**Hand-over note: driverless stacker for a two-hall warehouse**

The customer moves pallets between a packing hall and a store, in two shifts, and can't find drivers. They want a driverless counterbalance forklift stacker. Their pallets have bottom boards and often stand against walls, so nothing may reach along the floor beside or under the load.

**Load.** 1,500 kg at a 500 mm load centre, on 1,200 x 800 and 1,200 x 1,000 pallets with 100 mm openings. It picks from the floor and sets down on conveyors and beams up to 1,300 mm high. Full lift in under 20 s. Forks must be exchangeable to ISO 2328 class 2.

**Room.** At most 3.2 m long with forks and 1.25 m wide; doors are 2.4 m high. Turning radius up to 1.9 m. The truck itself may weigh 2,700 kg, because of the store's floor.

**Duty.** Indoors, on smooth concrete with slopes up to 2%. 1 m/s on the long runs, 7 hours on a charge. No wires or markers in the floor.

**Charging.** It docks itself at their 24 V chargers. These push two contacts out by up to 200 mm, at 146 and 234 mm above the floor, and give 100 A.

**People.** Staff walk in the same aisles. The truck must stop for them, have a stop button within reach on every side, and show what it is doing on a screen of at least 26 inches. If it dies in an aisle, they must be able to lower the load and tow it away without taking covers off.

**Making it.** 150 a year, at a middle price. We are a plate, welding and machining shop. There is no money for injection moulds or press tools, and our steel stock is ordinary structural grades.

The designer's answer:

**What the load asks of the truck**

The load decides almost everything. Small load wheels let the fork face stand 250 mm ahead of their axle, so 1,500 kg at a 500 mm load centre acts at 750 mm and tips with 1,125 kg·m. I want the empty truck to return at least 1.4 times that, 1,575 kg·m, because braking and a raised load take their share.

The other cases are a laden start on a 2% slope, steering on the spot when empty (the drive wheel is then heaviest), and an emergency stop with the forks leading.

**Three wheels, with the drive under the tower**

Two fixed load wheels stand beside the mast, and one wheel 1,190 mm behind them drives and steers. With that wheel square, the truck turns about the middle of its load axle.

The alternative is to drive both load wheels and let a castor follow, which gives far better grip under load. There is no room for it. The mast fills 690 mm between the wheels, and at the 1,250 mm width limit only 125 mm remains outside each tyre, less than the length of the traction motor alone.

**A tonne of steel, as far back as it goes**

Seven 50 mm slabs of about 110 kg surround the drive wheel, and four of about 59 kg lie above it. Together they return 1,010 kg x 1.15 m = 1,160 kg·m. The rest of the truck brings the estimate to 1,815 kg·m, 1.6 times the load's moment. That leaves (1,815 - 1,125) / 1.19 = 580 kg on the drive wheel when laden.

A cast-iron block in the same space would be about 8% lighter, losing some 80 kg where it counts most, and would need a large pattern. A tail longer by 235 mm would save about 170 kg of plate, but would use up the whole 1.9 m turning radius. Flame-cut S235 slabs on M20 rods need no tooling.

The drive plate does not rest on the slabs, whose thickness varies. Six faced tubes, 400 mm long, stand round its tie rods and set the ride height.

**Lifting 1.5 m with a 2 m mast**

Setting a pallet on a 1,300 mm beam takes nearly 1.4 m of lift. A ram that pushes the carriage directly would be over 1.5 m long even when closed. The carriage would have to hang from its head on a tall frame, which would rise to about 3 m at full lift, a metre above the mast. So one central ram carries two sheaves, and two leaf chains move the carriage twice as far: 780 mm of stroke gives 1,560 mm.

The ram lifts double the weight: 2 x (1,500 + 190) kg x 9.81 = 33 kN. On a 63 mm bore that is 106 bar, under a relief valve at 135 bar. The 76 mm tube then sees 13.5 x 63 / (2 x 6.5) = 65 MPa. The 50 mm rod lifts the sheaves' axis to 825 mm above its gland; as a free column of that length it buckles at about 230 kN. Each chain carries 8.3 kN and breaks at 67 kN. A pump of 9.5 l/min lifts the forks at 100 mm/s.

**Mast, carriage and forks**

The load presses each mast roller with 14.7 kN x 668 / 264 / 2 = 18.6 kN; the rollers are rated at 68 kN. They need a channel with thick flanges, 135 x 53 mm. Our stock has no such profile, so a rolled mast profile is bought in; S355 stands for its stronger grade. Bending is about 44 MPa in each upright (5.5 kN·m on 126 cm³).

The carriage bars measure 407 mm over their lips, as ISO 2328 class 2 asks. The forks are 100 x 40 mm 42CrMo4, bent hot and tempered with their hooks welded on. Half the load at 520 mm gives about 150 MPa in the shank, cable groove and holes counted. Notches at three spacings suit both pallets.

**Traction and steering**

A 24 V, 2.5 kW motor drives the 250 mm wheel through two spur stages, 34.2:1. At 3,000 rpm that is 1.15 m/s. Rolling resistance and a 2% slope, at 2% of the weight each, need 3,900 kg x 9.81 x 0.04 x 0.125 m = 191 N·m; the drive gives 257 N·m rated and 642 N·m peak. The gear case is sand-cast ductile iron: one modest pattern is worth having at 150 a year, and all three shaft seats are bored in one set-up.

Turning the empty wheel on the spot scrubs its 66 mm flat: 0.6 x 15 kN x 66 / 4 = 150 N·m. A 400 W servo, 200:1 in all, gives 224 N·m. The turntable hangs in a crossed roller bearing of 135 kN static rating. Hard stops limit it to 95 degrees each way.

**Stopping for people**

Two safety scanners at the front corners each see the front and one flank. A contact edge runs round the drive end, and sensors sit in the fork tips. They all act on a safety controller that drops the main contactor, the brake and the lowering valve.

The 16 N m brake gives 16 x 34.2 / 0.125 = 4.4 kN at the tyre. With the drive end first, braking puts weight on that wheel, and I expect to stop in about 0.6 m once the brake has closed, plus the response time, which the scanners' fields must cover. Forks first it takes weight off, and grip decides. I therefore limit the speed to 0.3 m/s that way, and whenever the forks are above 500 mm. A pressure sensor weighs each pallet and bars lift and travel above 1,575 kg, or 1,390 kg for one taken by its short side.

**Frame, covers and cables**

Floor, walls and cheeks are laser-cut plate, drilled or bored and then welded. The hood has corners curved both ways, which in steel would need press tools, so it is vacuum-formed ABS, like the side panels and screen shell. The tower's sides and back and the deck lid are laser-cut steel sheet, flat or rolled.

The traction cables hang from the tower's roof through the turntable's 90 mm bore, where 0.7 m of free length takes the twist. Carriage cables run over the sheaves beside the chains, kept tight by springs. The lidar stands on the mast top, about 2 m up, and needs no markers in the floor.

**Assembly and service**

The order is chassis, wheels, bumper and lower ballast; then the drive unit, built under its plate and lowered in whole, and the upper ballast; then the mast, with the carriage run in from the top. Electrics, hydraulics, battery and covers follow. The hood goes on last: four screws free it and open the way to drives and fuses. The battery lifts out under the deck lid. A hatch at the drive end carries the charging plates and opens on the brake or the oil plugs, depending on how the wheel is turned.

**Check against the brief**

- **Load:** met on paper at a 500 mm load centre; tipping to be tested. A 1,200 mm pallet taken by its short side has a 600 mm centre, which cuts the rating to 1,125 / 0.85 = 1,320 kg. The same holds for a 1,200 x 800 pallet taken by its long side against a wall, which stops the forks 200 mm short; the lower weight limit must cover it too.
- **Lift:** met. Fork tops reach 1,605 mm, for the 1,420 mm that a 1,300 mm beam asks, in about 16 s of the 20 s. The 40 mm blades fit the openings.
- **Clear floor:** met. Nothing but the forks reaches past the fork face, and the lidar needs no wires or markers in the floor.
- **Fork standard:** met for the bars. The truck's own forks hang 105 mm below them, between the class's usual drops of 76 and 152 mm. An exchange fork with the 76 mm drop hooks on but stands 29 mm higher; one with the 152 mm drop would touch the floor before the carriage is down, so for those it must stop 47 mm higher.
- **Size:** met at 2,862 of 3,200 mm long and 1,130 of 1,250 mm wide. Height is 2,108 of 2,400 mm, or 2,152 mm over the fork pins at full lift.
- **Turning radius:** met, 1,665 mm.
- **Mass:** estimated at 2,200 kg; adding up the pieces gives nearer 2,400 kg. Inside the 2,700 kg limit, to be weighed.
- **Speed:** met with the drive end first, 1.15 m/s. Missed forks first, at 0.3 m/s, so routes must be planned for it. Has the buyer room to turn the truck round, 3,330 mm across, at the ends of the long runs?
- **Slopes:** drive torque met, 257 N·m for 191 N·m. Grip isn't shown: the laden drive wheel needs 1.53 / 5.7 kN = 0.27 before it speeds up. Starting and braking to be tested.
- **Seven hours:** to be tested. The 6.4 kWh battery allows 910 W on average. Steady laden running takes 3,900 x 9.81 x 0.02 x 1.15 = 880 W at the wheel, besides 230 W for the electronics, and would fail. The real duty must be worked out, and the battery enlarged if it asks more.
- **Charging:** contacts met, docking to be tested. The plates stand at both heights, 138 mm behind the bumper's front, within the chargers' 200 mm. The 125 A fuse suits their 100 A.
- **Stopping for people:** to be tested with the drive end first. Missed forks first, where only the two tip sensors guard the way, with 200 mm of range, and a 1,200 mm pallet reaches just as far past the tips. Safety scanners must guard it too, set behind the fork face to look ahead under a raised load; their places and the carrying height have to be worked out.
- **Stop buttons:** met on both flanks by those on the tower's back, 305 mm inside the bumper's edge, and at the drive end by two palm buttons on the hood's front, 148 mm behind the bumper's front; on the screen's flanks they would lie 624 mm behind it. Missed for anyone in front of the forks: the two on the mast wall are reached only from beside the carriage. No fixed button can be reached over 1,000 mm of fork, so staff must carry a radio stop.
- **Screen:** met, 29.5 inches.
- **Dead truck:** a pull knob lowers the load, and a socket for an outside 24 V pack frees the brake and feeds the steering, with all covers on. The bumper offers nothing to pull on, so a towing eye is welded to the skirt below the hatch, open above the bumper plate, to draw the forks out of the lowered pallet. Even with the brake shut, when the drive wheel drags with 0.6 x 15 kN = 9 kN, the 15 x 14 mm of steel beside its hole sees 43 MPa. Towing is to be tested.
- **Tooling and price:** no injection mould or press tool is needed, but the formed covers need forming tools and the gear case a pattern. Not costed.
- **Steel stock:** met for plate, in S235 and S355. Missed for the mast channel, the covers' DC01 sheet, and the C45 and alloy steels of forks, shafts, gears, sheaves and some smaller machined parts, which must all be bought in.

**What comes next**

The model that follows has neither the scanners for travel forks first nor the radio stop yet. All five items hold up its release.

1. Place the scanners and try them with dummies, with bare forks and both pallets.
2. Wire these scanners and the radio stop into the safety controller, which may need more inputs.
3. Test tipping, starting and braking, and tow a dead truck off its lowered load.
4. Ask the buyer about turning room, carrying radio stops, pallets over 1,320 kg, fork drops and daily duty.
5. Cost the truck at 150 a year.

design.py (build123d, millimetres) builds the pieces and their assembly, and ends with product, the parts list, where each made piece names the folder of its shop programs. Its other words: bodies: what moves as one, the first standing still; joins: how the copies of a body hold; joints: a tree, each at 0 in the pose drawn; stops: copies that meet at the end of a range; couples: gears, screws, belts and cables; rolls: how it runs on the floor; springs: their two ends; cables: drawn only; order: each copy with the way it comes from, and how far; show: about six seconds of the product at work; along: threaded on before the wire is fixed; carries: the load of its use; yearly: how many are made in a year; spec: the ratings, loads, sizes and flows of such a product; drives: what moves each axis; tools: tool points with their payload. Part 1 of 6:

FILE: design.py
"""Driverless counterbalance stacker, 1500 kg. X runs along the forks; the origin is on the floor under the load axle."""
import math
from functools import cache

from build123d import *


BOTH = (-1, 1)
PITCH = {3: 0.5, 4: 0.7, 5: 0.8, 6: 1, 8: 1.25, 10: 1.5, 12: 1.75, 16: 2, 20: 2.5, 24: 3}
CLEAR = {3: 3.4, 4: 4.5, 5: 5.5, 6: 6.6, 8: 9, 10: 11, 12: 13.5, 16: 17.5, 20: 22}
LEAD_IN = 0.8  # chamfer on shaft ends and bore mouths
SLIP, TIGHT, SEAT = 0.03, 0.012, 0.02  # taken off a shaft, added to a journal (k5), taken off a bearing seat (N7)


def pairs(*spots):
    """Each spot and its mirror image across the truck's middle."""
    return [(x, side * y) for x, y in spots for side in BOTH]


def twins(*spots):
    """Each spot of an upright plate and its mirror image to the left."""
    return [(side * u, v) for u, v in spots for side in BOTH]


def ring_of(diameter, count, start=0):
    return [(diameter / 2 * math.cos(a), diameter / 2 * math.sin(a)) for a in (math.radians(start + 360 * k / count) for k in range(count))]


def hex_corners(flats):
    """With two of the flats square to X."""
    return ring_of(flats / math.cos(math.radians(30)), 6, 30)


def corners_of(width, height, centre=(0, 0)):
    return [(centre[0] + a * width / 2, centre[1] + b * height / 2) for a in BOTH for b in BOTH]


# Chassis
FLOOR_Z, FLOOR_T = 65, 20
FLOOR_TOP = FLOOR_Z + FLOOR_T
FRONT_X, INNER_Y = -1460, 450  # the skirt's outside
SKIRT_T, SKIRT_R, SKIRT_TOP, SKIRT_END = 8, 170, 380, -1060
SIDE_T = 10
SIDE_Y = INNER_Y + SIDE_T
WALL_X, WALL_T, WALL_TOP = -85, 20, 745  # the face that the mast is bolted to
SEAT_Z, SEAT_T, SEAT_END = 40, 20, 105
SEAT_TOP = SEAT_Z + SEAT_T
CHEEK_Y, CHEEK_T = 355, 25  # 10 clear of the mast on each side, for the fillet welds and their pull
CHEEK_OUT = CHEEK_Y + CHEEK_T
GUARD_R, GUARD_T, GUARD_OUT, GUARD_FROM, GUARD_TO = 141, 4, 490, -15, 200  # mudguard
WAY_D, HOSE_WAY_D = 24, 32
LEAD_WAY = (200, 640)  # a carriage cable leaves here on each side
WALL_WAYS = [(-250, 640), *twins(LEAD_WAY), (165, 175)]  # mast cables, carriage cables, height encoder
WALL_STOPS, WALL_STOP_D, STOP_PLATE_SCREWS = twins((400, 640)), 56, pairs((0, 38))  # stop buttons that face the forks
SIDE_SCREWS = [(x, 78) for x in (-1160, -1120, -1080)]  # they draw the side plate's nose onto the skirt
HARNESS_X, HARNESS_Z, BUNDLE_D = (-700, -470), 560, 30  # the cables pass the battery along both side plates
STRAP_T, STRAP_HEAD, STRAP_EYE, STRAP_EYE_T = 1.6, (11.8, 12.8, 7.6), 6.4, 2.2  # a nylon strap 7.6 wide, with a screw eye
STRAP_STAND, STRAP_REACH = (BUNDLE_D + STRAP_T + STRAP_HEAD[0]) / 2, BUNDLE_D / 2 + STRAP_HEAD[2] + STRAP_EYE
HARNESS_SCREWS = [(x, HARNESS_Z + STRAP_REACH) for x in HARNESS_X]
DUCTS, DUCT_NOTCH = pairs((-1390, 381)), 44  # scanner and bumper leads rise here
BUMPER_X, BUMPER_Y, BUMPER_R, BUMPER_END, BUMPER_T = -1592, 545, 150, -1090, 8
BUMPER_SCREWS = pairs((-1120, 420), (-1270, 420), (-1425, 250), (-1425, 150))
EDGE_OUT, EDGE_LAP, EDGE_Z, EDGE_H = 20, 10, 37, 40
SCANNERS, SCANNER_L, SCANNER_W, SCANNER_PITCH, SCANNER_PLUG = pairs((-1484, 470)), 80, 100, 50, 52
SCANNER_SEATS = [Pos(x, y, FLOOR_Z) * Rot(0, 0, math.copysign(45, -y)) for x, y in SCANNERS]  # the blind quarter lies on the truck, so each sees the front and one flank
PADS, PAD_D, PAD_H, SHIM_T, SHIMS = pairs((-1240, 320)), 70, 44, 2, 3  # anti-tip pads; a shim comes out for every 2 mm that the tyre wears
PAD_Z, PAD_SEAT = FLOOR_Z - SHIMS * SHIM_T - PAD_H, 18
CONTACT_W, CONTACT_H, CONTACT_T, CONTACT_Z, CONTACT_STUDS = 195, 46, 22, (146, 234), 120
INSULATOR_W, INSULATOR_H, INSULATOR_T = 260, 200, 16  # its lower edge hooks behind the sill of the hatch
INSULATOR_Z = sum(CONTACT_Z) / 2
INSULATOR_SCREWS = corners_of(232, 140)
SLEEVE_D, SLEEVE_BORE, SLEEVE_L = 16, 8.5, INSULATOR_T + 2  # brass from plate to lug, so that no laminate lies in the clamp
LUG_T, LUG_L, LUG_D, LUG_TURN, SPRING_WASHER_T = 2.5, 42, 12.5, 30, 2
HATCH_Y, HATCH_Z, HATCH_GAP = 155, 105, 0.5  # with the wheel steered square, brake, encoder and wheel screws, or the oil plugs, face this hatch
JAMB_Y, JAMB_W, JAMB_T, HATCH_SCREWS = 132, 45, 8, twins((143, SKIRT_TOP - 12))  # the hood hides the screws
TOW_L, TOW_T, TOW_Z, TOW_HOLE = 50, 15, (66, 98), 18  # the towing eye stays under the scanners' windows and the charging plates

# Ballast and drive plate
STEER_X, WELL_D = -1190, 480
SLAB_T, SLABS, SLAB_FRONT, SLAB_REAR, SLAB_Y, SLAB_R, SLAB_GAP = 50, 7, -1440, -860, 435, 150, 300
SLAB_RODS, SLAB_ROD_L, ROD_HOLE = pairs((-1395, 250), (-1020, 340)), 410, 24  # long enough for plates 2 over size
CHARGE_WAYS = [(-1080, 280), (-1080, 245)]  # the charging cables rise here
TIE_RODS, TIE_L = pairs((-1330, 300), (-1130, 350), (-930, 250)), 480
PILLAR_D, PILLAR_WALL, PILLAR_L, PILLAR_HOLE = 48, 12.5, 400, 65  # faced tubes round the tie rods set the ride height; the ballast stays clear of the plate
PLATE_Z, PLATE_T, PLATE_REAR = FLOOR_TOP + PILLAR_L, 30, -800
PLATE_TOP = PLATE_Z + PLATE_T
NOSE_SLABS, NOSE_FRONT, NOSE_REAR, NOSE_BAY = 4, -1425, -1165, 320  # on the drive plate, so that 580 kg stay on the drive wheel under the rated load
NOSE_RODS, NOSE_ROD_L = pairs((-1300, 200)), 270

# Wheels
WHEEL_R, TYRE_W, TYRE_BORE, TRACK_Y = 125, 80, 170, 460
TYRE_SEAT, TYRE_LIP, TYRE_LIP_T = TYRE_BORE + 0.09, 176, 3  # the band is pressed on up to a lip; its own bore is 0.2 under size, for 0.3 of grip in all
AXLE_FLANGE, AXLE_FLANGE_T, AXLE_PILOT, AXLE_SCREWS = 130, 16, 50, ring_of(100, 6)
WHEEL_BEARING = (45, 85, 19)  # 6209
WHEEL_SEATS = (-33, 5)  # where each bearing starts, outward from the wheel's middle
CAP_D, CAP_T, CAP_SCREWS = 160, 5, ring_of(76, 3, 40)
LOCKNUT_D, LOCKNUT_PITCH, LOCKNUT_OD, LOCKNUT_H = 35, 1.5, 52, 8  # KM7

# Steering
SLEW_BORE, SLEW_OD, SLEW_H, SLEW_TRACK, SLEW_SINK = 115, 240, 28, 178, 5
SLEW_SEAT = SLEW_OD + 0.2
SLEW_INNER, SLEW_OUTER = ring_of(139, 12, 15), ring_of(217, 12, 15)
SLEW_Z = PLATE_Z + SLEW_SINK - SLEW_H
STEER_MODULE, TABLE_TEETH, STEER_TEETH = 3, 95, 19
STEER_CENTRES = STEER_MODULE * (TABLE_TEETH + STEER_TEETH) / 2
TABLE_Z, TABLE_TEETH_Z, TABLE_TOP, TABLE_BORE = 420, 432, 458, 90
STEER_PINION_Z, STEER_PINION_H, STEER_SHAFT = 430, 30, 20
GEARHEAD_D, GEARHEAD_SCREWS = 80, ring_of(102, 4, 45)
SENDER_ANGLE, SENDER_D, SENDER_SCREWS, SENDER_SHAFT = 50, 66, ring_of(80, 3, 90), 10  # absolute encoder
SENDER_AT = ring_of(2 * STEER_CENTRES, 1, SENDER_ANGLE)[0]
STEER_RANGE, STOP_R, STOP_D, STOP_L = 95, 129, 12, 40
STOP_SEAT = STOP_D - 0.04  # reamed under size, so that every pin is tight
STOP_ANGLE = 180 - STEER_RANGE - 2 * math.degrees(math.asin(STOP_D / 2 / STOP_R))
STEER_STOPS = pairs(*ring_of(2 * STOP_R, 1, STOP_ANGLE))
STEER_SWITCHES = pairs((0, STOP_R))

# Traction gearbox: u along the truck, v up, w across from the wheel's middle
FIRST_MODULE, MOTOR_TEETH, FIRST_TEETH = 1.5, 17, 125
FINAL_MODULE, LAY_TEETH, FINAL_TEETH = 2, 17, 79
BACKLASH = 0.08  # in modules, on each gear
LAY_V = WHEEL_R + FINAL_MODULE * (LAY_TEETH + FINAL_TEETH) / 2
MOTOR_V = LAY_V + FIRST_MODULE * (MOTOR_TEETH + FIRST_TEETH) / 2
CASE_DRAFT, CASE_PAD, CASE_PAD_H, CASE_CLAMPS = 1.5, 140, 2, twins((95, 395))  # the casting is screwed down by two holes for milling
CASE_W, CASE_FLOOR, CASE_FACE, GASKET_T, COVER_T = 44, 62, 120, 0.5, 20
COVER_W = CASE_FACE + GASKET_T
CASE_OUTLINE = [(117, 28, 104), (117, TABLE_Z)]
CASE_ROOM = [(103, 36, 100), (103, 285, 70), (30, 372, 25)]  # left as cast, 6 or more clear of the gears
COVER_SCREWS, COVER_DOWELS = twins((110, 140), (110, 225), (110, 310), (25, 398), (69, 52)), [(110, 185), (-110, 270)]
CASE_SCREWS, CASE_DOWELS = twins((75, 60), (55, 104)), twins((25, 100))  # (u, w) on the top face
TABLE_SCREWS, TABLE_DOWELS = ([(u, -w) for u, w in spots] for spots in (CASE_SCREWS, CASE_DOWELS))
OIL_PLUGS, BREATHER = [(0, 46), (70, 145)], (0, 358)  # drain and level; it is filled through the breather's hole
CARRIER_PILOT, CARRIER_FLANGE, CARRIER_FLANGE_T, CARRIER_SCREWS = 100, 134, 16, ring_of(116, 8, 22.5)
PILOT_GROOVE, MOTOR_POCKET = (95.2, 50, 4), 5.6  # diameter, start and width for an O-ring 95 x 3; depth for the spigot and an O-ring 106 x 2
TAPER_BORE, TAPER_OD, TAPER_T, CONE_SETBACK, TAPER_BACKS = 40, 80, 19.75, 1.75, (24, 40)  # 30208; the cups' backs
SPACER_D, SEAL_D, SEAL_W, SEAL_T = 50, 60, -5.5, 8
HUB_FACE, HUB_WEB, HUB_SCREWS = -20, 14, ring_of(84, 6)
FINAL_HEX, FINAL_W, FINAL_FACE, NUT_W = 36, 65, 28, 85  # a hexagon carries the wheel's 640 N m
LAY_BEARING, LAY_SEAT, FIRST_W, FIRST_FACE = (20, 47, 14), 25, 99, 18  # 6204
GEAR_SHIM = (20.1, 28, 1)  # the first gear's stop toward the cover; it lies on the bearing's inner ring only
FIRST_END = COVER_W - GEAR_SHIM[2]
LAY_WAVE, PINION_WAVE = (39.2, 46.6, 0.6, 2.2), (29, 34.6, 0.4, 1.6)  # bore, outside, thickness and fitted height; the outer rings slide in H7 seats, and these washers take up the end play
MOTOR_PILOT, MOTOR_SCREWS, MOTOR_SHAFT, MOTOR_SHAFT_L, MOTOR_TAIL, TAIL_SHAFT = 110, ring_of(145, 4, 45), 19, 28, -146, 20  # shaft end 19 x 28 to DIN 748
HUB_BEARING, NOSE_BEARING = (30, 47, 9), (15, 35, 11)  # 6906 and 6202: the pinion runs between them, and the motor's shaft gives it torque only
MOTOR_WAY, PINION_W, PINION_BORE_L, PINION_HUB, PINION_HUB_END = 42, 52, 27, 34, 82.5
MOTOR_KEY = (6, 6, 20, 63)  # width, height, length, place
KEYWAY_END, KEYWAY_RELIEF = 75, 7  # the keyway runs out in a cross hole, which also lets oil into the seat
BRAKE_D, BRAKE_L, BRAKE_FLANGE, BRAKE_DISC, BRAKE_GAP, BRAKE_HUB, BRAKE_SCREWS = 128, 57.4, 9, 9, 0.3, 20, ring_of(112, 3, 90)
TACHO_SHAFT, TACHO_SCREWS = 14, ring_of(66, 2)

# Mast
MAST_BACK, MAST_Y, MAST_TOP = -60, 345, 2005
CHANNEL_W, CHANNEL_H, CHANNEL_T, CHANNEL_WEB = 135, 53, 23, 12.7  # the section of mast profile Standard 3, for 88.4 combined rollers; without its root radii
MAST_X = MAST_BACK + CHANNEL_W / 2
MAST_CAP_T, MAST_CAP_SCREWS = 12, twins((56, 28))
MAST_LEAD, EYE_D, EYE_Z = (-50, CHANNEL_H - MAST_Y + 8), 16, (1000, 1400, 1800)  # the lidar's cables climb through three eyes
SEAT_BAR_H, SEAT_BAR_Z, MAST_BOLTS = 80, (108, 530), (-250, -130, 130, 250)
WALL_BOLTS, MAST_BOLT_HOLE = [(y, z) for y in MAST_BOLTS for z in SEAT_BAR_Z], 24  # coarse holes, between two weldments
TIE_Z, TIE_H, BAR_T = 806, 102, 20
TOP_BAR_X, TOP_BAR_Z, TOP_BAR_H = -145, 1893, 100
EAR_T, WING_Z, WING_T = 12, 1985, 10
LIDAR_X, SHELF_T, DOME_X = -160, 8, -172
SHELF_Z = TOP_BAR_Z + TOP_BAR_H
SHELF_TOP = SHELF_Z + SHELF_T
POD_FRONT, POD_REAR, POD_Y, POD_R, POD_TOP, POD_WALL, POD_BROW, POD_CHIN = -248, -100, 175, 70, 2022, 3, 24, 18
LIDAR_POSTS, LIDAR_POST_L, LIDAR_SCREWS, LIDAR_GUARD_T = corners_of(90, 150), 78, ring_of(86, 4, 45), 3

# Lift
LIFTED, LIFT = 130, 1560  # the forks stand 130 above their lowest place
OVERTRAVEL = 25  # the cylinder ends the stroke with the upper rollers this far under the caps; they bear 22 kN each
RAM_X, BORE, TUBE_D, ROD_D = 20, 63, 76, 50
FOOT_T, TUBE_Z, TUBE_TOP, GLAND_Z, COLLAR_TOP, GLAND_TOP = 20, 140, 1025, 1030, 1075, 1090
COLLAR_D, COLLAR_LAP, GLAND_THREAD, GLAND_PITCH, THREAD_Z, SPANNER_HOLES = 84, 12, 70, 1.5, 1049, ring_of(71, 2, 90)
SEAM_LAND, SEAM_BEVEL = 1, 4  # tube and base form a V of 72 deg, welded through the whole wall onto the base's spigot
SEAM_ROOT = BORE + 2 * SEAM_LAND
TUBE_SPIGOT, TUBE_MOUTH, MOUTH_L = 75, 66.5, 6.5  # the collar's seat, turned true to the bore, and a 15 deg cone that leads the piston's seal in
COLLAR_BORE = 66  # the seal, 64.4 when free, passes it and the vent without touching
PORT_D, PORT_PITCH, PORT_FACE, PORT_SPOT, PORT_SEAL_T = 16.66, 1.337, 35, 28, 2  # G3/8
PORT_Z, PUMP_PORT_Z, VALVE_L, NIPPLE_L, NIPPLE_GRIP, OIL_WAY = SEAT_BAR_Z[0], 170, 24, 14, 9.5, 8
HOSE_D, HOSE_X, HOSE_BOW_Z, ELBOW_R, ELBOW_RISE, FERRULE_L = 16.6, (-395, -125), 330, 20, 34, 28
PISTON_H, PISTON_STUD = 50, 24
STOP_TUBE_D, STOP_TUBE_BORE, STOP_TUBE_L, BUSH_L, BUSH_TOP = 60, 49.9, 50, 40, GLAND_Z + 50  # the tube is pressed on the rod; at full lift guide ring and bush stay 110 apart, and the piston 33 under the collar's weld
BASE_TOP = GLAND_Z - STOP_TUBE_L - PISTON_H - LIFT / 2
PISTON_Z = BASE_TOP + LIFTED / 2
SHEAVE_Z, SHEAVE_Y, SHEAVE_D, SHEAVE_FLANGE, SHEAVE_W = 1200, 95, 110, 145, 50
SHEAVE_BEARING = (35, 72, 27)  # 3207
CROSSHEAD_D, ROD_TOP = 80, 1185
CHAIN_H, CHAIN_PIN, CHAIN_PITCH, CHAIN_PLATE, END_LINKS = 15, 6, 15.875, 2.4, 9  # leaf chain LH1044, 67 kN
CHAIN_R = (SHEAVE_D + CHAIN_H) / 2
CHAIN_GROOVE, LEAD_GROOVE, LEAD_Y, LEAD_D = 24, 8, 18.5, 7  # a carriage cable runs over each sheave, beside the chain
PLATE_25, SADDLE_SCREW_Y = 25, 56
ANCHOR_D, ANCHOR_H, ANCHOR_PIN_Z, ANCHOR_STUD = 30, 36, 28, 78
ANCHOR_SLOTS, ANCHOR_SLOT, ANCHOR_SLOT_DEEP = (-5, 5), 6, 18  # for the chain's two pairs of inner plates
LEAD_GLANDS = (RAM_X - CHAIN_R, 132), (106, 135)  # hold a carriage cable in its tensioner and on the carriage
SPRING_WIRE, SPRING_D, SPRING_COILS, SPRING_FREE, SPRING_L = 2, 26, 14, 120, 80  # it pulls the cable with 34 N, and 59 N at most
TENSIONER_D, TENSIONER_BORE, TENSIONER_HEAD, TENSIONER_RANGE = 16, 10, 14, (-12, 30)  # it follows the chains' stretch, wear and setting
ROLLER_D, ROLLER_PIN, ROLLER_PLATE_Y = 88.4, 45, 263
ROLLER_Z = (242, MAST_TOP - ROLLER_D / 2 - OVERTRAVEL - LIFT + LIFTED)
BEAM_Z, BUFFERS, WIRE_POST, PLATE_CLAMP = 240, pairs((80, 190)), (0, 420), (130, 420)
CHAIN_PITCHES = 87
CHAIN_HANG = (CHAIN_PITCHES * CHAIN_PITCH - math.pi * CHAIN_R) / 2  # from the sheave's axis down to the two pins, on average
ANCHOR_LIFT = SHEAVE_Z - CHAIN_HANG - ANCHOR_PIN_Z - PLATE_25 - (TIE_Z + BEAM_Z) / 2  # each anchor's nuts leave 12 mm to take up the chain's stretch
HEIGHT_SENDER, HEIGHT_SCREWS = (-5, 189), corners_of(70, 76)
PALLET_CAMERA, PALLET_SCREWS = (142, 0), pairs((0, 35))
JUNCTION, JUNCTION_SIZE, JUNCTION_SCREWS = (140, -215), (40, 70, 36), pairs((0, 27))  # it joins the tip sensors' leads to their cable

# Carriage to ISO 2328 class 2: 407 over the bars, lips 16 x 13
BAR_X, FORK_BAR_T, FORK_BAR_H, FORK_BAR_Y, BAR_LOW, BAR_SPAN, LIP_T, LIP_H = 175, 35, 75, 468, 240, 407, 16, 13
BAR_HIGH = BAR_LOW + BAR_SPAN
FORK_BACK = BAR_X + FORK_BAR_T
FORK_L, FORK_W = 1000, 100
FORK_T, FORK_Y, FORK_Z, HEEL_R = 40, 280, LIFTED + 5, 30  # the heel is bent hot but not upset, and bears five times its load
TIP_R, TIP_L, TIP_T = 12, 50, 24
FORK_HOLES = [(FORK_T / 2, 535), (FORK_L + 12, FORK_T / 2)]  # it hangs by one in the furnace; the other takes the sensor's set screw
FORK_HOLE_D = 6.8
SENSOR_D, SENSOR_L, SENSOR_PLUG_L, SENSOR_BORE, SENSOR_Y = 12, 48, 32, 12.2, 28  # it slides in from the tip, plug first
SENSOR_POCKET, SENSOR_POCKET_W, SENSOR_POCKET_Y = (915, 970), 18, 19  # in the flank; it holds the plug, and slack enough to push the sensor out
FORK_NOTCHES, FORK_NOTCH_W, FORK_NOTCH_H = (-340, -FORK_Y, -220, 220, FORK_Y, 340), 12, 11  # right across the lip, so that the pin holds sideways only; 220 is for a EUR pallet's short side
PLUNGER_X = -13  # an index plunger in the upper hook is the fork pin
INDEX_PLUNGER_D = 20  # body's thread
INDEX_PLUNGER_PITCH = 1.5  # thread pitch, fine
INDEX_PLUNGER_PIN = 10  # pin diameter, hardened, -0.02 to -0.05
INDEX_PLUNGER_TRAVEL = 10  # the pin stands out by, and draws back by
INDEX_PLUNGER_THREAD = 33  # thread length under the hexagon
INDEX_PLUNGER_AF = 22  # hexagon across flats
INDEX_PLUNGER_HEX = 10  # hexagon height
INDEX_PLUNGER_KNOB = 33  # knob diameter
INDEX_PLUNGER_KNOBH = 32  # knob height
HOOK_W, HOOK_H, HOOK_PLAY = 80, 33, 0.8
FLANK_BEVEL, EDGE_BEVEL = 15, 6  # a hook is welded all round: its flanks are filled and capped out to the shank's edges, top and seat are dressed flush
FORK_TOP = BAR_HIGH + HOOK_H
GROOVE_W, GROOVE_DEEP, GROOVE_IN = 8, 13, 25  # the tip sensor's lead lies in the flank, this far in from underside and back, where the fork is hardly stressed
LEAD_EXIT_Z, LEAD_EXIT_D, LEAD_EXIT_Y = 200, 6, 41  # it leaves through the shank's back, between the carriage's bars
STRIP_W, STRIP_T, STRIP_PLAY, STRIP_TOP, STRIP_END = 24, 4, 0.3, 225, 988  # a flush steel strip closes groove and pocket
STRIP_SCREW_IN = 15
STRIP_SCREWS = [(STRIP_SCREW_IN, STRIP_TOP), *[(x, STRIP_SCREW_IN) for x in range(STRIP_END, 0, -180)]]
LEAD_EYES, LEAD_EYE_Z = [(BAR_X + 9, y) for y in (180, 10, -160)], BAR_LOW + FORK_BAR_H + EYE_D / 2  # on the lower bar; they carry the left fork's lead across
POST_T, POST_L, POST_SCREWS = 12, 434, (-28, -58)

# Covers
SHEET_T, RIM_GAP = 2, 0.5  # a formed cover stands on its bosses, with a gap at its trimmed rim
SKIN_Y = SIDE_Y + SHEET_T
HOOD_X, HOOD_LOW, HOOD_TOP, HOOD_REAR, HOOD_Y, HOOD_LEAN = -1472, 357, 1168, -800, 477, 5
HOOD_BROW, HOOD_R, HOOD_WALL, HOOD_DRAFT, HOOD_PULL = 210, 150, 3, 1.5, 45
HOOD_EDGE = [(-1436, 346, 120), (-1236, 480, 110), (-1194, 998, 70)]
HOOD_SCREWS = pairs((-930, 260), (-845, 260))
NOTCH_X, NOTCH_Y, NOTCH_R = -1002, 230, 12  # the hood slides off round the screen's plinth
HOOD_PILOT, HOOD_PILOTS = 5, corners_of(440, 300, (0, -210))  # under the fascia; they hold the hood while it is trimmed
FASCIA_T, FASCIA_Y, FASCIA_REAR, FASCIA_CHIN, FASCIA_DROP = 2, 292, -812, 258, 415
LAMP_W, LAMP_H, LAMP_R, LAMP_Y, LAMP_DROP = 155, 58, 14, 116, 182
LAMP_SCREWS, LAMP_EAR_T = pairs((0, 52)), 3
HOOD_STOPS = twins((250, -60))  # stop buttons for the drive end, near the hood's stiff corners
COVER_X, COVER_R, COVER_WRAP = -1308, 150, 77  # the tower cover's rolled corner
GRILLE, GRILLE_RINGS, GRILLE_SLOT, FAN_PITCH = (-1101, 912), (24, 38, 52), 7, 105
HOOP_X, HOOP_TUBE, HOOP_WALL, HOOP_CORNER, HOOP_R = (-1218, -817), 30, 3, 4, 130
RIVET_NUTS = {5: (7, 10, 12, 5.5), 6: (9, 12, 14, 6.5)}  # hole, countersunk head, length and thread of the nuts in the hoops
HOOP_FOOT_T, ROOF_T, LOOM_X = 8, 8, -1135  # the traction cables hang from the roof, so that 0.7 m of them takes the twist
HOOP_Z, HOOP_TOP = PLATE_TOP + HOOP_FOOT_T, HOOD_TOP - HOOD_WALL - ROOF_T
HOOP_Y, HOOP_FOOT_X, HOOP_FOOT_Y = SIDE_Y - HOOP_TUBE / 2, HOOP_X[0] - 25, 395
FOOT_SCREWS = [(x, 412) for x in (-1180, -1020, -860)]
COVER_SCREW_Z = ((800, 940), (700, 1005))  # on the front and the rear hoop, under the hood and the side panel
COVER_FOOT_SCREW, COVER_FOOT_SLOT = (-1000, 260), 18  # the slot takes up the tolerance of the welded frame
BACK_SCREWS = twins((HOOP_Y, 830), (HOOP_Y, 960), (200, HOOP_TOP - HOOP_TUBE / 2))
STOP_BUTTONS, ISOLATOR, RESET, BUTTON_HOLE = twins((260, 1065)), (0, 1065), (-340, 1045), 22.4
RESCUE, RESCUE_D, RESCUE_L = (130, 1065), 30, 45  # a socket for an outside 24 V pack, which frees the brake and feeds the steering
LOWERING, LOWERING_L = (340, 1045), 40  # a pull knob lets the load down without power; it is reached from the side, clear of the forks
DECK_Z, DECK_R, DECK_SLOPE_X, DECK_SLOPE_R, DECK_SLOPE, DECK_FLAP = 796, 43, -670, 228, 33, 700
DECK_SCREWS = twins((150, 722), (400, 722))
RIB_X, RIB_W, RIB_T = (-300, -560), 40, 4
PANEL_DEPTH, PANEL_WALL, PANEL_EDGE, PANEL_DRAFT = 18, 2.8, 8, 5
PANEL_OUTLINE = [(-80, 800, 42), (-755, 800, 240), (-882, 703, 110), (-905, 545, 500), (-1045, 255, 330), (-1252, 100, 13), (-668, 100, 130), (-535, 435, 250), (-340, 545, 420), (-80, 560, 14)]
PANEL_BOSSES, BOSS_D = [(-160, 660), (-480, 690), (-740, 680)], 18  # their screws lie open under the deck lid, above the battery
PANEL_PEGS, PEG_HOLE = [(-810, 400), (-810, 170)], 14  # lower down, the panel plugs into rubber grommets

# Screen
SCREEN_X, SCREEN_DEPTH, SCREEN_WALL, SCREEN_EDGE, SCREEN_DRAFT, SCREEN_BACK_T = -960, 62, 3, 7, 3, 4
SCREEN_OUTLINE = [(377, 1178, 14), (377, 1672, 45), (215, 1714, 500)]
WINDOW_W, WINDOW_H, WINDOW_Z, CAMERA_Z, CAMERA_W, CAMERA_H, SEAM_Z = 650, 372, 1398, 1660, 120, 42, 1622
SCREEN_FOOT_Z, SCREEN_FOOT_Y, SCREEN_FOOT_L = HOOD_TOP + FASCIA_T, 225, 62
SCREEN_BOLTS = pairs((SCREEN_X + 38, 70), (SCREEN_X + 38, 190))
SCREEN_WAY = (SCREEN_X - 20, 200)
SCREEN_BOSSES = twins((357, 1225), (357, 1580), (200, 1665))
VESA = corners_of(200, 200, (0, WINDOW_Z))  # VESA 200
CAMERA_SCREWS = twins((45, CAMERA_Z))

# Supply and electrics
BATTERY_AT, BATTERY_SIZE, BATTERY_SCREWS = (-590, 0), (320, 700, 420), corners_of(250, 746)
PACK_AT, PACK_MOUNTS, MOUNT_H = (-265, 0), corners_of(210, 170), 30
PACK_AXIS, BLOCK_TOP, VALVE_AT, COIL_TOP, OVERRIDE_TOP = 100, 165, (-25, 0), 225, 245  # above the pack's foot
GAUGE_AT, GAUGE_D, GAUGE_PITCH, GAUGE_THREAD, GAUGE_H = (48, 24), 13.16, 1.337, 12, 60  # G1/4, on the cylinder's side of the check valve
RACK_T, RACK_LOW, RACK_TOP = 6, 580, 1000
RACK_X = HOOP_X[1] - HOOP_TUBE / 2 - RACK_T
RACK_SCREWS = twins((HOOP_Y, 610), (HOOP_Y, 780), (HOOP_Y, 925))
DEVICE_FOOT, DEVICE_EDGE = 4, 7
STUD_PITCH, STUD_H, SOCKET_PITCH, SOCKET_H = 30, 16, 20, 8
DEVICES = {  # width, height, depth; power studs, cooling fins, sockets; places on the electrical plate
    "Power drive": (170, 160, 70, 5, 0, 5, [(-335, 690), (-150, 690)]),
    "Steering drive": (150, 110, 45, 0, 9, 6, [(15, 680)]),
    "Contactor": (70, 90, 70, 2, 0, 2, [(-380, 900), (-295, 900)]),
    "Precharge unit": (100, 60, 45, 0, 6, 3, [(15, 785)]),
    "Fuse block": (150, 110, 40, 5, 0, 6, [(-177, 900)]),
    "Converter": (150, 100, 45, 0, 10, 6, [(-20, 900)]),
    "Computer": (210, 130, 55, 0, 16, 6, [(305, 925)]),
    "Safety controller": (170, 100, 75, 0, 0, 7, [(352, 785)]),
    "Speed monitor": (138, 100, 75, 0, 0, 10, [(128, 930)]),
    "Radio switch": (170, 90, 40, 0, 0, 6, [(352, 660)]),
}
BOARD_AT, BOARD_W, BOARD_H, BOARD_T, BOARD_POSTS, BOARD_LIFT = (180, 760), 160, 100, 1.6, corners_of(150, 90) + pairs((0, 14)), 10
TERMINAL_H, TERMINAL_V = 10, 42
TERMINALS = {  # screw terminals along the board's lower and upper edge
    **{name: (17 * k - 60, -TERMINAL_V) for k, name in enumerate(("charge contactor", "beacon", "left lamp", "right lamp", "fan", "sounder", "valve", "safe feed"))},
    **{name: (30 * k - 55, TERMINAL_V) for k, name in enumerate(("supply", "CAN"))},
}

ON_Z = (Align.CENTER, Align.CENTER, Align.MIN)
UNDER_Z = (Align.CENTER, Align.CENTER, Align.MAX)
FLIP = Rot(180, 0, 0)
PX, NX, PY, NY, PZ, NZ = (1, 0, 0), (-1, 0, 0), (0, 1, 0), (0, -1, 0), (0, 0, 1), (0, 0, -1)


# ---------------------------------------------------------------- drawing aids

def outline(*corners):
    """A face through corners (x, y), or (x, y, r): rounded with radius r, or chamfered where r is negative."""
    points, runs = [Vector(c[0], c[1]) for c in corners], []
    for k, (corner, p) in enumerate(zip(corners, points)):
        r = corner[2] if len(corner) > 2 else 0
        a, b = (points[k - 1] - p).normalized(), (points[(k + 1) % len(points)] - p).normalized()
        half = math.radians(a.get_angle(b)) / 2
        leg = r / math.tan(half) if r > 0 else -r
        runs.append((p + a * leg, p + (a + b).normalized() * (r / math.sin(half) - r) if r > 0 else None, p + b * leg))
    edges = []
    for (start, middle, end), following in zip(runs, runs[1:] + runs[:1]):
        if start != end:
            edges.append(Edge.make_line(start, end) if middle is None else Edge.make_three_point_arc(start, middle, end))
        if end != following[0]:
            edges.append(Edge.make_line(end, following[0]))
    face = Face(Wire(edges))
    return face if face.normal_at().Z > 0 else -face


def about_x(*half):
    """An outline that is the same on both sides of the X axis."""
    return outline(*half, *[(c[0], -c[1], *c[2:]) for c in reversed(half)])


def about_y(*half):
    """An outline that is the same on both sides of the Y axis."""
    return outline(*half, *[(-c[0], *c[1:]) for c in reversed(half)])


def section(*corners):
    """The half section of a round piece, through corners (diameter, z) or (diameter, z, edge)."""
    return Plane.XZ * outline(*[(c[0] / 2, *c[1:]) for c in corners])


def facing(point, way):
    return Plane(point, z_dir=way).location


def at_z(spots, z, turn=Location()):
    return [Pos(x, y, z) * turn for x, y in spots]


def shifted(spots, by):
    return [(x + by[0], y + by[1]) for x, y in spots]


@cache
def blind_hole(d, depth, core=None, core_depth=0):
    """The room of a drilled hole below z = 0; a tapped one has its core drilled deeper."""
    last, end = (core, core_depth) if core else (d, depth)
    steps = [(d, 0), (d, -depth)] + ([(core, -depth), (core, -core_depth)] if core else [])
    return Solid.revolve(section((0, 0), *steps, (0, -end - 0.3 * last)), 360, Axis.Z)


def drill(d, places, depth=None):
    with Locations(*places):
        if depth:
            add(blind_hole(d, depth), mode=Mode.SUBTRACT)
        else:
            Hole(d / 2)


def tap(d, places, depth, pitch=None):
    pitch = pitch or PITCH[d]
    with Locations(*places):
        add(blind_hole(d, depth, round(d - pitch, 2), depth + 2 * pitch), mode=Mode.SUBTRACT)


def pocket(d, places, depth):
    with Locations(*places):
        Cylinder(d / 2, depth, align=UNDER_Z, mode=Mode.SUBTRACT)


def countersink(d, places):
    with Locations(*places):
        CounterSinkHole(CLEAR[d] / 2, 1.12 * d + 0.1, counter_sink_angle=90)


def rivet_seats(d, places):
    hole, head, *_ = RIVET_NUTS[d]
    with Locations(*places):
        CounterSinkHole(hole / 2, head / 2, HOOP_WALL + 1, counter_sink_angle=90)


def disc(d, low, high, at=(0, 0), mode=Mode.ADD):
    with Locations((*at, low)):
        Cylinder(d / 2, high - low, align=ON_Z, mode=mode)


def block(xs, ys, zs, mode=Mode.ADD):
    with Locations((min(xs), min(ys), min(zs))):
        Box(*(max(v) - min(v) for v in (xs, ys, zs)), align=Align.MIN, mode=mode)


def key_seat(width, length, floor, z, side=1):
    """A round-ended keyseat on the +X or -X side of a shaft, centred at z."""
    with BuildSketch(Plane.YZ.offset(side * floor)) as seat:
        with Locations((0, z)):
            SlotOverall(length, width, rotation=90)
    extrude(seat.sketch, amount=2 * side * width, mode=Mode.SUBTRACT)


def hexagon(flats, z):
    return Pos(0, 0, z) * outline(*hex_corners(flats))


def keyway(width, reach, start=0):
    block((start, reach), (-width / 2, width / 2), (-500, 500), Mode.SUBTRACT)


@cache
def gear_face(module, teeth):
    """Involute teeth of 20 degrees, the first on +X."""
    pitch, pressure = module * teeth / 2, math.radians(20)
    base, tip, root = pitch * math.cos(pressure), pitch + module, pitch - 1.25 * module
    involute = lambda a: math.tan(a) - a
    half = lambda r: (math.pi / 2 - BACKLASH) / teeth + involute(pressure) - involute(math.acos(min(base / r, 1)))
    point = lambda r, a: Vector(r * math.cos(a), r * math.sin(a))
    low, step, edges = max(base, root), 2 * math.pi / teeth, []
    flank = [low, low + 0.4 * (tip - low), tip]
    for k in range(teeth):
        a = k * step
        for side in BOTH:
            edges.append(Edge.make_three_point_arc(*[point(r, a + side * half(r)) for r in flank]))
            if root < low:
                edges.append(Edge.make_line(point(root, a + side * half(low)), point(low, a + side * half(low))))
        edges.append(Edge.make_line(point(tip, a - half(tip)), point(tip, a + half(tip))))
        edges.append(Edge.make_line(point(root, a + half(low)), point(root, a + step - half(low))))
    face = Face(Wire(edges))
    return face if face.normal_at().Z > 0 else -face


def meshing(direction, wheel_teeth, pinion_teeth, wheel_turn=0):
    """How far a pinion that lies in this direction from its wheel is turned to mesh with it."""
    return direction + 180 + ((direction - wheel_turn) * wheel_teeth + 180) / pinion_teeth


# ---------------------------------------------------------------- chassis

def make_floor():
    front, half, wall = FRONT_X + SKIRT_T, INNER_Y - SKIRT_T, WALL_X - WALL_T
    with BuildPart() as floor:
        extrude(about_x((front, half, SKIRT_R - SKIRT_T), (SKIRT_END, half), (SKIRT_END, INNER_Y), (-150, INNER_Y), (-150, CHEEK_OUT, 10), (wall, CHEEK_OUT)), amount=FLOOR_T)
        with BuildSketch():
            with Locations((STEER_X, 0)):
                Circle(WELL_D / 2)
            with Locations(BATTERY_AT):
                RectangleRounded(200, 580, 40)
        extrude(amount=FLOOR_T, mode=Mode.SUBTRACT)
        drill(WAY_D, DUCTS)
        drill(20, TIE_RODS + SLAB_RODS)
        drill(12, PADS)
        drill(10, BUMPER_SCREWS + shifted(BATTERY_SCREWS, BATTERY_AT))
        drill(8, shifted(PACK_MOUNTS, PACK_AT))
    return floor.part


def make_skirt():
    with BuildPart() as skirt:
        with BuildSketch(Plane.XY.offset(FLOOR_Z)):
            add(about_x((FRONT_X, INNER_Y, SKIRT_R), (SKIRT_END, INNER_Y)))
            add(about_x((FRONT_X + SKIRT_T, INNER_Y - SKIRT_T, SKIRT_R - SKIRT_T), (0, INNER_Y - SKIRT_T)), mode=Mode.SUBTRACT)
        extrude(amount=SKIRT_TOP - FLOOR_Z)
        block((FRONT_X, STEER_X), (-HATCH_Y, HATCH_Y), (HATCH_Z, SKIRT_TOP), Mode.SUBTRACT)
        pocket(6, [facing((x, side * INNER_Y, z), (0, side, 0)) for side in BOTH for x, z in SIDE_SCREWS], SKIRT_T)
    return skirt.part


def make_hatch():
    """It lies flush in the skirt and carries the charging plates; Z points out."""
    with BuildPart() as hatch:
        with BuildSketch():
            add(about_y((HATCH_Y - HATCH_GAP, HATCH_Z + HATCH_GAP, 2), (HATCH_Y - HATCH_GAP, SKIRT_TOP, 2)))
            with Locations(*[(0, z) for z in CONTACT_Z]):
                RectangleRounded(CONTACT_W + 10, CONTACT_H + 10, 5, mode=Mode.SUBTRACT)
        extrude(amount=SKIRT_T)
        drill(6, shifted(INSULATOR_SCREWS, (0, INSULATOR_Z)))
        countersink(6, at_z(HATCH_SCREWS, SKIRT_T))
    return hatch.part


def make_hatch_jamb():
    """Welded behind the skirt; it takes the push of the charger."""
    with BuildPart() as jamb:
        block((JAMB_Y, JAMB_Y + JAMB_W), (FLOOR_TOP + 10, SKIRT_TOP), (0, JAMB_T))
        drill(6, HATCH_SCREWS[1:])
    return jamb.part


def make_towing_eye():
    """Welded to the skirt under the hatch; it takes a shackle with a 16 mm pin."""
    low, high = TOW_Z
    with BuildPart() as eye:
        extrude(outline((FRONT_X, low), (FRONT_X, high), (FRONT_X - TOW_L, high, 12), (FRONT_X - TOW_L, low, 12)), amount=TOW_T)
        drill(TOW_HOLE, [(FRONT_X - TOW_L + 16, (low + high) / 2)])
    return eye.part


def deck_line(out):
    """The deck seen from the side, from the mast wall to the tower, this far outside the side plates."""
    slope, r = math.radians(DECK_SLOPE), DECK_SLOPE_R + out
    end = (DECK_SLOPE_X - r * math.sin(slope), DECK_Z + out - r * (1 - math.cos(slope)))
    return [(WALL_X + out, DECK_Z + out, DECK_R + out), (DECK_SLOPE_X - r * math.tan(slope / 2), DECK_Z + out, r), end]


def make_side_plate():
    deck = deck_line(0)
    with BuildPart() as plate:
        with BuildSketch():
            add(outline((-1190, FLOOR_Z), (WALL_X, FLOOR_Z), *deck, (deck[-1][0], PLATE_TOP - 5, 10), (-1075, PLATE_TOP - 5, 10), (-1075, 215, 20), (-1190, 112, 10)))
            with Locations((0, WHEEL_R)):
                Circle(GUARD_R, mode=Mode.SUBTRACT)
            add(outline((-GUARD_R, 0), (0, 0), (0, WHEEL_R), (-GUARD_R, WHEEL_R)), mode=Mode.SUBTRACT)
        extrude(amount=SIDE_T)
        drill(CLEAR[6], PANEL_BOSSES + SIDE_SCREWS)
        drill(PEG_HOLE, PANEL_PEGS)
        drill(5, [COVER_FOOT_SCREW])
        drill(6, HARNESS_SCREWS)
    return plate.part


def make_mast_wall():
    arch = WHEEL_R + GUARD_R - 25
    with BuildPart() as wall:
        extrude(about_y((CHEEK_OUT, SEAT_Z), (CHEEK_OUT, arch), (INNER_Y, arch), (INNER_Y, WALL_TOP)), amount=WALL_T)
        drill(MAST_BOLT_HOLE, WALL_BOLTS)
        drill(WAY_D, WALL_WAYS)
        drill(HOSE_WAY_D, [(0, PORT_Z)])
        drill(6, DECK_SCREWS)
        drill(WALL_STOP_D, WALL_STOPS)
        drill(6, [spot for stop in WALL_STOPS for spot in shifted(STOP_PLATE_SCREWS, stop)])
    return wall.part


def make_stop_plate():
    with BuildPart() as plate:
        with BuildSketch():
            RectangleRounded(70, 96, 10)
        extrude(amount=SHEET_T)
        drill(BUTTON_HOLE, [(0, 0)])
        drill(CLEAR[6], STOP_PLATE_SCREWS)
    return plate.part


def make_cheek():
    with BuildPart() as cheek:
        extrude(outline((WALL_X, SEAT_Z), (SEAT_END - 5, SEAT_Z, 15), (SEAT_END - 5, 240, 100), (58, 545, 15), (WALL_X, 545)), amount=CHEEK_T)
        drill(AXLE_PILOT, [(0, WHEEL_R)])
        drill(12, shifted(AXLE_SCREWS, (0, WHEEL_R)))
    return cheek.part


def make_mast_seat():
    with BuildPart() as seat:
        extrude(about_x((WALL_X, CHEEK_Y), (SEAT_END, CHEEK_Y, 5)), amount=SEAT_T)
        drill(10, BUFFERS)
        drill(6, shifted(HEIGHT_SCREWS, HEIGHT_SENDER))
    return seat.part


def make_mudguard():
    with BuildPart() as guard:
        revolve(section((2 * (GUARD_R - GUARD_T), 0), (2 * GUARD_R, 0), (2 * GUARD_R, GUARD_OUT - CHEEK_OUT), (2 * (GUARD_R - GUARD_T), GUARD_OUT - CHEEK_OUT)), Axis.Z, GUARD_TO - GUARD_FROM)
    return guard.part


def ballast_outline(rear):
    return about_x((SLAB_FRONT, SLAB_Y, SLAB_R), (rear, SLAB_Y, 20))


def make_ballast_slab():
    with BuildPart() as slab:
        extrude(ballast_outline(SLAB_REAR), amount=SLAB_T)
        drill(WELL_D, [(STEER_X, 0)])
        block((FRONT_X, STEER_X), (-SLAB_GAP / 2, SLAB_GAP / 2), (0, SLAB_T), Mode.SUBTRACT)
        drill(PILLAR_HOLE, TIE_RODS)
        drill(ROD_HOLE, SLAB_RODS)
        drill(DUCT_NOTCH, DUCTS)
    return slab.part


def make_nose_slab():
    """A horseshoe round the slewing bearing's screws, between the feet of the tower frame."""
    step, waist = HOOP_FOOT_X - 12, HOOP_FOOT_Y - 10
    with BuildPart() as slab:
        extrude(about_x((NOSE_FRONT, SLAB_Y, SLAB_R), (step, SLAB_Y, 10), (step, waist, 10), (NOSE_REAR, waist, 20)), amount=SLAB_T)
        drill(NOSE_BAY, [(STEER_X, 0)])
        drill(PILLAR_HOLE, TIE_RODS[:2])  # a socket reaches the tie nuts
        drill(ROD_HOLE, NOSE_RODS)
        drill(DUCT_NOTCH, DUCTS)
    return slab.part


def make_pillar():
    bore = PILLAR_D - 2 * PILLAR_WALL
    with BuildPart() as pillar:
        revolve(section((bore, 0), (PILLAR_D, 0, -1), (PILLAR_D, PILLAR_L, -1), (bore, PILLAR_L)), Axis.Z)
    return pillar.part


def make_drive_plate():
    axis = (STEER_X, 0)
    gearhead, sender = (STEER_X + STEER_CENTRES, 0), shifted([SENDER_AT], axis)[0]
    with BuildPart() as plate:
        extrude(ballast_outline(PLATE_REAR), amount=PLATE_T)
        drill(SLEW_TRACK + 10, [axis])
        disc(SLEW_SEAT, 0, SLEW_SINK, axis, Mode.SUBTRACT)
        drill(CLEAR[8], shifted(SLEW_OUTER, axis))
        drill(GEARHEAD_D, [gearhead])
        drill(SENDER_D, [sender])
        drill(CLEAR[20], TIE_RODS)
        drill(STOP_SEAT, shifted(STEER_STOPS, axis))
        drill(12, shifted(STEER_SWITCHES, axis))
        drill(WAY_D, CHARGE_WAYS)
        drill(DUCT_NOTCH, DUCTS)
        drill(20, NOSE_RODS)
        tap(8, at_z(shifted(GEARHEAD_SCREWS, gearhead) + pairs(*FOOT_SCREWS), PLATE_T), 20)
        tap(5, at_z(shifted(SENDER_SCREWS, sender), PLATE_T), 12)
    return plate.part


def bumper_outline(out, end=BUMPER_END):
    return about_x((BUMPER_X - out, BUMPER_Y + out, BUMPER_R + out), (end, BUMPER_Y + out))


def make_bumper_plate():
    with BuildPart() as plate:
        with BuildSketch():
            add(bumper_outline(0))
            add(about_x((-1402, 290, 30), (-1300, 395, 30), (0, 395)), mode=Mode.SUBTRACT)
        extrude(amount=BUMPER_T)
        drill(CLEAR[10], BUMPER_SCREWS)
        drill(WAY_D + 8, DUCTS)
        drill(14, [seat * Pos(SCANNER_PLUG, 0) for seat in SCANNER_SEATS])
        drill(CLEAR[6], [seat * Pos(*spot) for seat in SCANNER_SEATS for spot in corners_of(SCANNER_PITCH, SCANNER_PITCH)])
    return plate.part


def make_bumper_edge():
    with BuildPart() as edge:
        with BuildSketch(Plane.XY.offset(EDGE_Z)):
            add(bumper_outline(EDGE_OUT))
            add(bumper_outline(-EDGE_LAP, 0), mode=Mode.SUBTRACT)
        extrude(amount=EDGE_H)
        fillet([e for e in edge.edges() if e.bounding_box().size.Z < 1 and e.center().X < BUMPER_END - 1], 9)
        extrude(Pos(0, 0, FLOOR_Z - BUMPER_T) * bumper_outline(0), amount=BUMPER_T, mode=Mode.SUBTRACT)
    return edge.part


def status_pane():
    return Plane.YZ.offset(-SCANNER_L / 2) * about_y((20, 2, 1), (4, 28, 3))

def make_scanner_body():
    with BuildPart() as body:
        with BuildSketch():
            RectangleRounded(SCANNER_L, SCANNER_W, 24)
        extrude(amount=34)
        chamfer(body.edges().group_by(Axis.Z)[-1], 3)
        block((27, 35), (-16, 16), (30, 90))  # the spine behind the window
        with BuildSketch(Plane.XY.offset(80)):
            RectangleRounded(62, 62, 22)
        extrude(amount=17)
        extrude(status_pane(), amount=2, dir=PX, mode=Mode.SUBTRACT)
        pocket(6, at_z(corners_of(SCANNER_PITCH, SCANNER_PITCH), 0, FLIP), 12)
    return body.part


def make_scanner_window():
    with BuildPart() as window:
        revolve(section((0, 34), (48, 34), (53, 80), (0, 80)), Axis.Z)
    return window.part


def make_scanner_pane():
    with BuildPart() as pane:
        extrude(status_pane(), amount=2, dir=PX)
    return pane.part


def make_scanner_plug():
    """An angled plug on the scanner's back; its cable leaves downward."""
    with BuildPart() as elbow:
        with Locations(facing((SCANNER_L / 2, 0, 21), PX)):
            Cylinder(8, 21, align=ON_Z)
        disc(12, 2, 21, (SCANNER_PLUG, 0))
    return elbow.part


def make_anti_tip_pad():
    with BuildPart() as pad:
        revolve(section((20, 0), (PAD_D, 0, -6), (PAD_D, PAD_H, -1), (CLEAR[12], PAD_H), (CLEAR[12], PAD_SEAT), (20, PAD_SEAT)), Axis.Z)
    return pad.part


def make_pad_shim():
    with BuildPart() as shim:
        disc(PAD_D, 0, SHIM_T)
        drill(CLEAR[12], [(0, 0)])
    return shim.part


def make_charging_plate():
    with BuildPart() as plate:
        Box(CONTACT_W, CONTACT_H, CONTACT_T, align=UNDER_Z)
        tap(8, [(0, 0), *twins((CONTACT_STUDS / 2, 0))], 15)
    return plate.part


CONTACT_SCREWS = corners_of(CONTACT_STUDS, CONTACT_Z[1] - CONTACT_Z[0])
CONTACT_POLES = [(0, z - INSULATOR_Z) for z in CONTACT_Z]


def make_insulator():
    with BuildPart() as insulator:
        Box(INSULATOR_W, INSULATOR_H, INSULATOR_T, align=ON_Z)
        drill(CLEAR[8], CONTACT_SCREWS)
        drill(SLEEVE_D + 1, CONTACT_POLES)
        drill(CLEAR[6], INSULATOR_SCREWS)
    return insulator.part


def make_contact_sleeve():
    with BuildPart() as sleeve:
        revolve(section((SLEEVE_BORE, 0), (SLEEVE_D, 0, -0.3), (SLEEVE_D, SLEEVE_L, -0.3), (SLEEVE_BORE, SLEEVE_L)), Axis.Z)
    return sleeve.part


def make_cable_lug():
    """The palm lies on z = 0, and the cable leaves along +X."""
    with BuildPart() as lug:
        extrude(about_x((-10, 8.5, 8), (20, 8.5, -4)), amount=LUG_T)
        with Locations(facing((LUG_L, 0, LUG_D / 2 - 0.2), PX)):
            Cylinder(LUG_D / 2, 26, align=UNDER_Z)
            Cylinder(4.1, 20, align=UNDER_Z, mode=Mode.SUBTRACT)
        drill(8.4, [(0, 0)])
    return lug.part


# ---------------------------------------------------------------- wheels

def make_tyre():
    half = TYRE_W / 2
    with BuildPart() as tyre:
        revolve(section((TYRE_BORE, -half, -1), (2 * WHEEL_R, -half, 7), (2 * WHEEL_R, half, 7), (TYRE_BORE, half, -1)), Axis.Z)
    return tyre.part


def locknut_thread(start, end):
    """Relief and thread for a KM7 nut, as corners of a shaft's section."""
    return [(LOCKNUT_D - 2.4, start), (LOCKNUT_D - 2.4, start + 3), (LOCKNUT_D, start + 3), (LOCKNUT_D, end, -1), (0, end)]


AXLE_FACE = CHEEK_OUT - TRACK_Y
AXLE_NUT = WHEEL_SEATS[1] + WHEEL_BEARING[2]
AXLE_END = AXLE_NUT + LOCKNUT_H + 3


def make_stub_axle():
    bore, flange = WHEEL_BEARING[0] - 0.01, AXLE_FACE + AXLE_FLANGE_T
    with BuildPart() as axle:
        revolve(section((0, AXLE_FACE - 20), (AXLE_PILOT - SLIP, AXLE_FACE - 20, -LEAD_IN), (AXLE_PILOT - SLIP, AXLE_FACE), (AXLE_FLANGE, AXLE_FACE, -1), (AXLE_FLANGE, flange, -1), (55, flange, 5),
                        (55, WHEEL_SEATS[0]), (bore, WHEEL_SEATS[0]), (bore, AXLE_NUT - 1, -LEAD_IN), *locknut_thread(AXLE_NUT - 1, AXLE_END)), Axis.Z)
        drill(CLEAR[12], AXLE_SCREWS)
    return axle.part


def make_load_hub():
    half, lip, seat, clip = TYRE_W / 2, -TYRE_W / 2 - TYRE_LIP_T, WHEEL_BEARING[1] - SEAT, WHEEL_SEATS[0]
    with BuildPart() as hub:
        revolve(section((seat, lip, -LEAD_IN), (TYRE_LIP, lip, -1), (TYRE_LIP, -half), (TYRE_SEAT, -half), (TYRE_SEAT, half, -1.5), (62, half, -LEAD_IN), (62, AXLE_NUT + 2), (76, AXLE_NUT + 2), (76, AXLE_NUT), (seat, AXLE_NUT),
                        (seat, clip), (seat + 3.5, clip), (seat + 3.5, clip - 3.15), (seat, clip - 3.15)), Axis.Z)
        tap(6, at_z(CAP_SCREWS, half), 9)
    return hub.part


def make_wheel_spacer():
    bore, length = WHEEL_BEARING[0] + 0.3, WHEEL_SEATS[1] - WHEEL_SEATS[0] - WHEEL_BEARING[2]
    with BuildPart() as spacer:
        revolve(section((bore, 0, -0.5), (55, 0, -0.5), (55, length, -0.5), (bore, length, -0.5)), Axis.Z)
    return spacer.part


def make_hub_cap():
    with BuildPart() as cap:
        disc(CAP_D, 0, CAP_T)
        countersink(6, at_z(CAP_SCREWS, CAP_T))
    return cap.part


# ---------------------------------------------------------------- steering

def make_turntable():
    with BuildPart() as table:
        revolve(section((TABLE_BORE, TABLE_Z, -2), (270, TABLE_Z, -1), (270, TABLE_TOP), (164, TABLE_TOP), (164, SLEW_Z), (SLEW_BORE - SLIP, SLEW_Z), (SLEW_BORE - SLIP, SLEW_Z + 8, -LEAD_IN), (TABLE_BORE, SLEW_Z + 8, -2)), Axis.Z)
        with BuildSketch(Plane.XY.offset(TABLE_TEETH_Z)):
            add(gear_face(STEER_MODULE, TABLE_TEETH))
            Circle(TABLE_BORE, mode=Mode.SUBTRACT)
        extrude(amount=TABLE_TOP - TABLE_TEETH_Z)
        tap(8, at_z(SLEW_INNER, SLEW_Z), 18)
        drill(CLEAR[12], at_z(TABLE_SCREWS, TABLE_TOP))
        pocket(20, at_z(TABLE_SCREWS, TABLE_TOP), 13)
        drill(8, at_z(TABLE_DOWELS, TABLE_TOP))
        drill(STOP_SEAT, [(-STOP_R, 0, TABLE_TOP)], 18)
    return table.part


def slew_track(gap):
    """The square that the crossed rollers sweep, and the gap between the rings."""
    return [(SLEW_TRACK + gap, 0), (SLEW_TRACK + gap, SLEW_H / 2 - 8), (SLEW_TRACK + gap + 16, SLEW_H / 2), (SLEW_TRACK + gap, SLEW_H / 2 + 8), (SLEW_TRACK + gap, SLEW_H)]


def make_slew_outer_ring():
    with BuildPart() as ring:
        revolve(section(*slew_track(0.2), (SLEW_OD, SLEW_H, -1.4), (SLEW_OD, 0, -1.4)), Axis.Z)
        drill(8, SLEW_OUTER)
    return ring.part
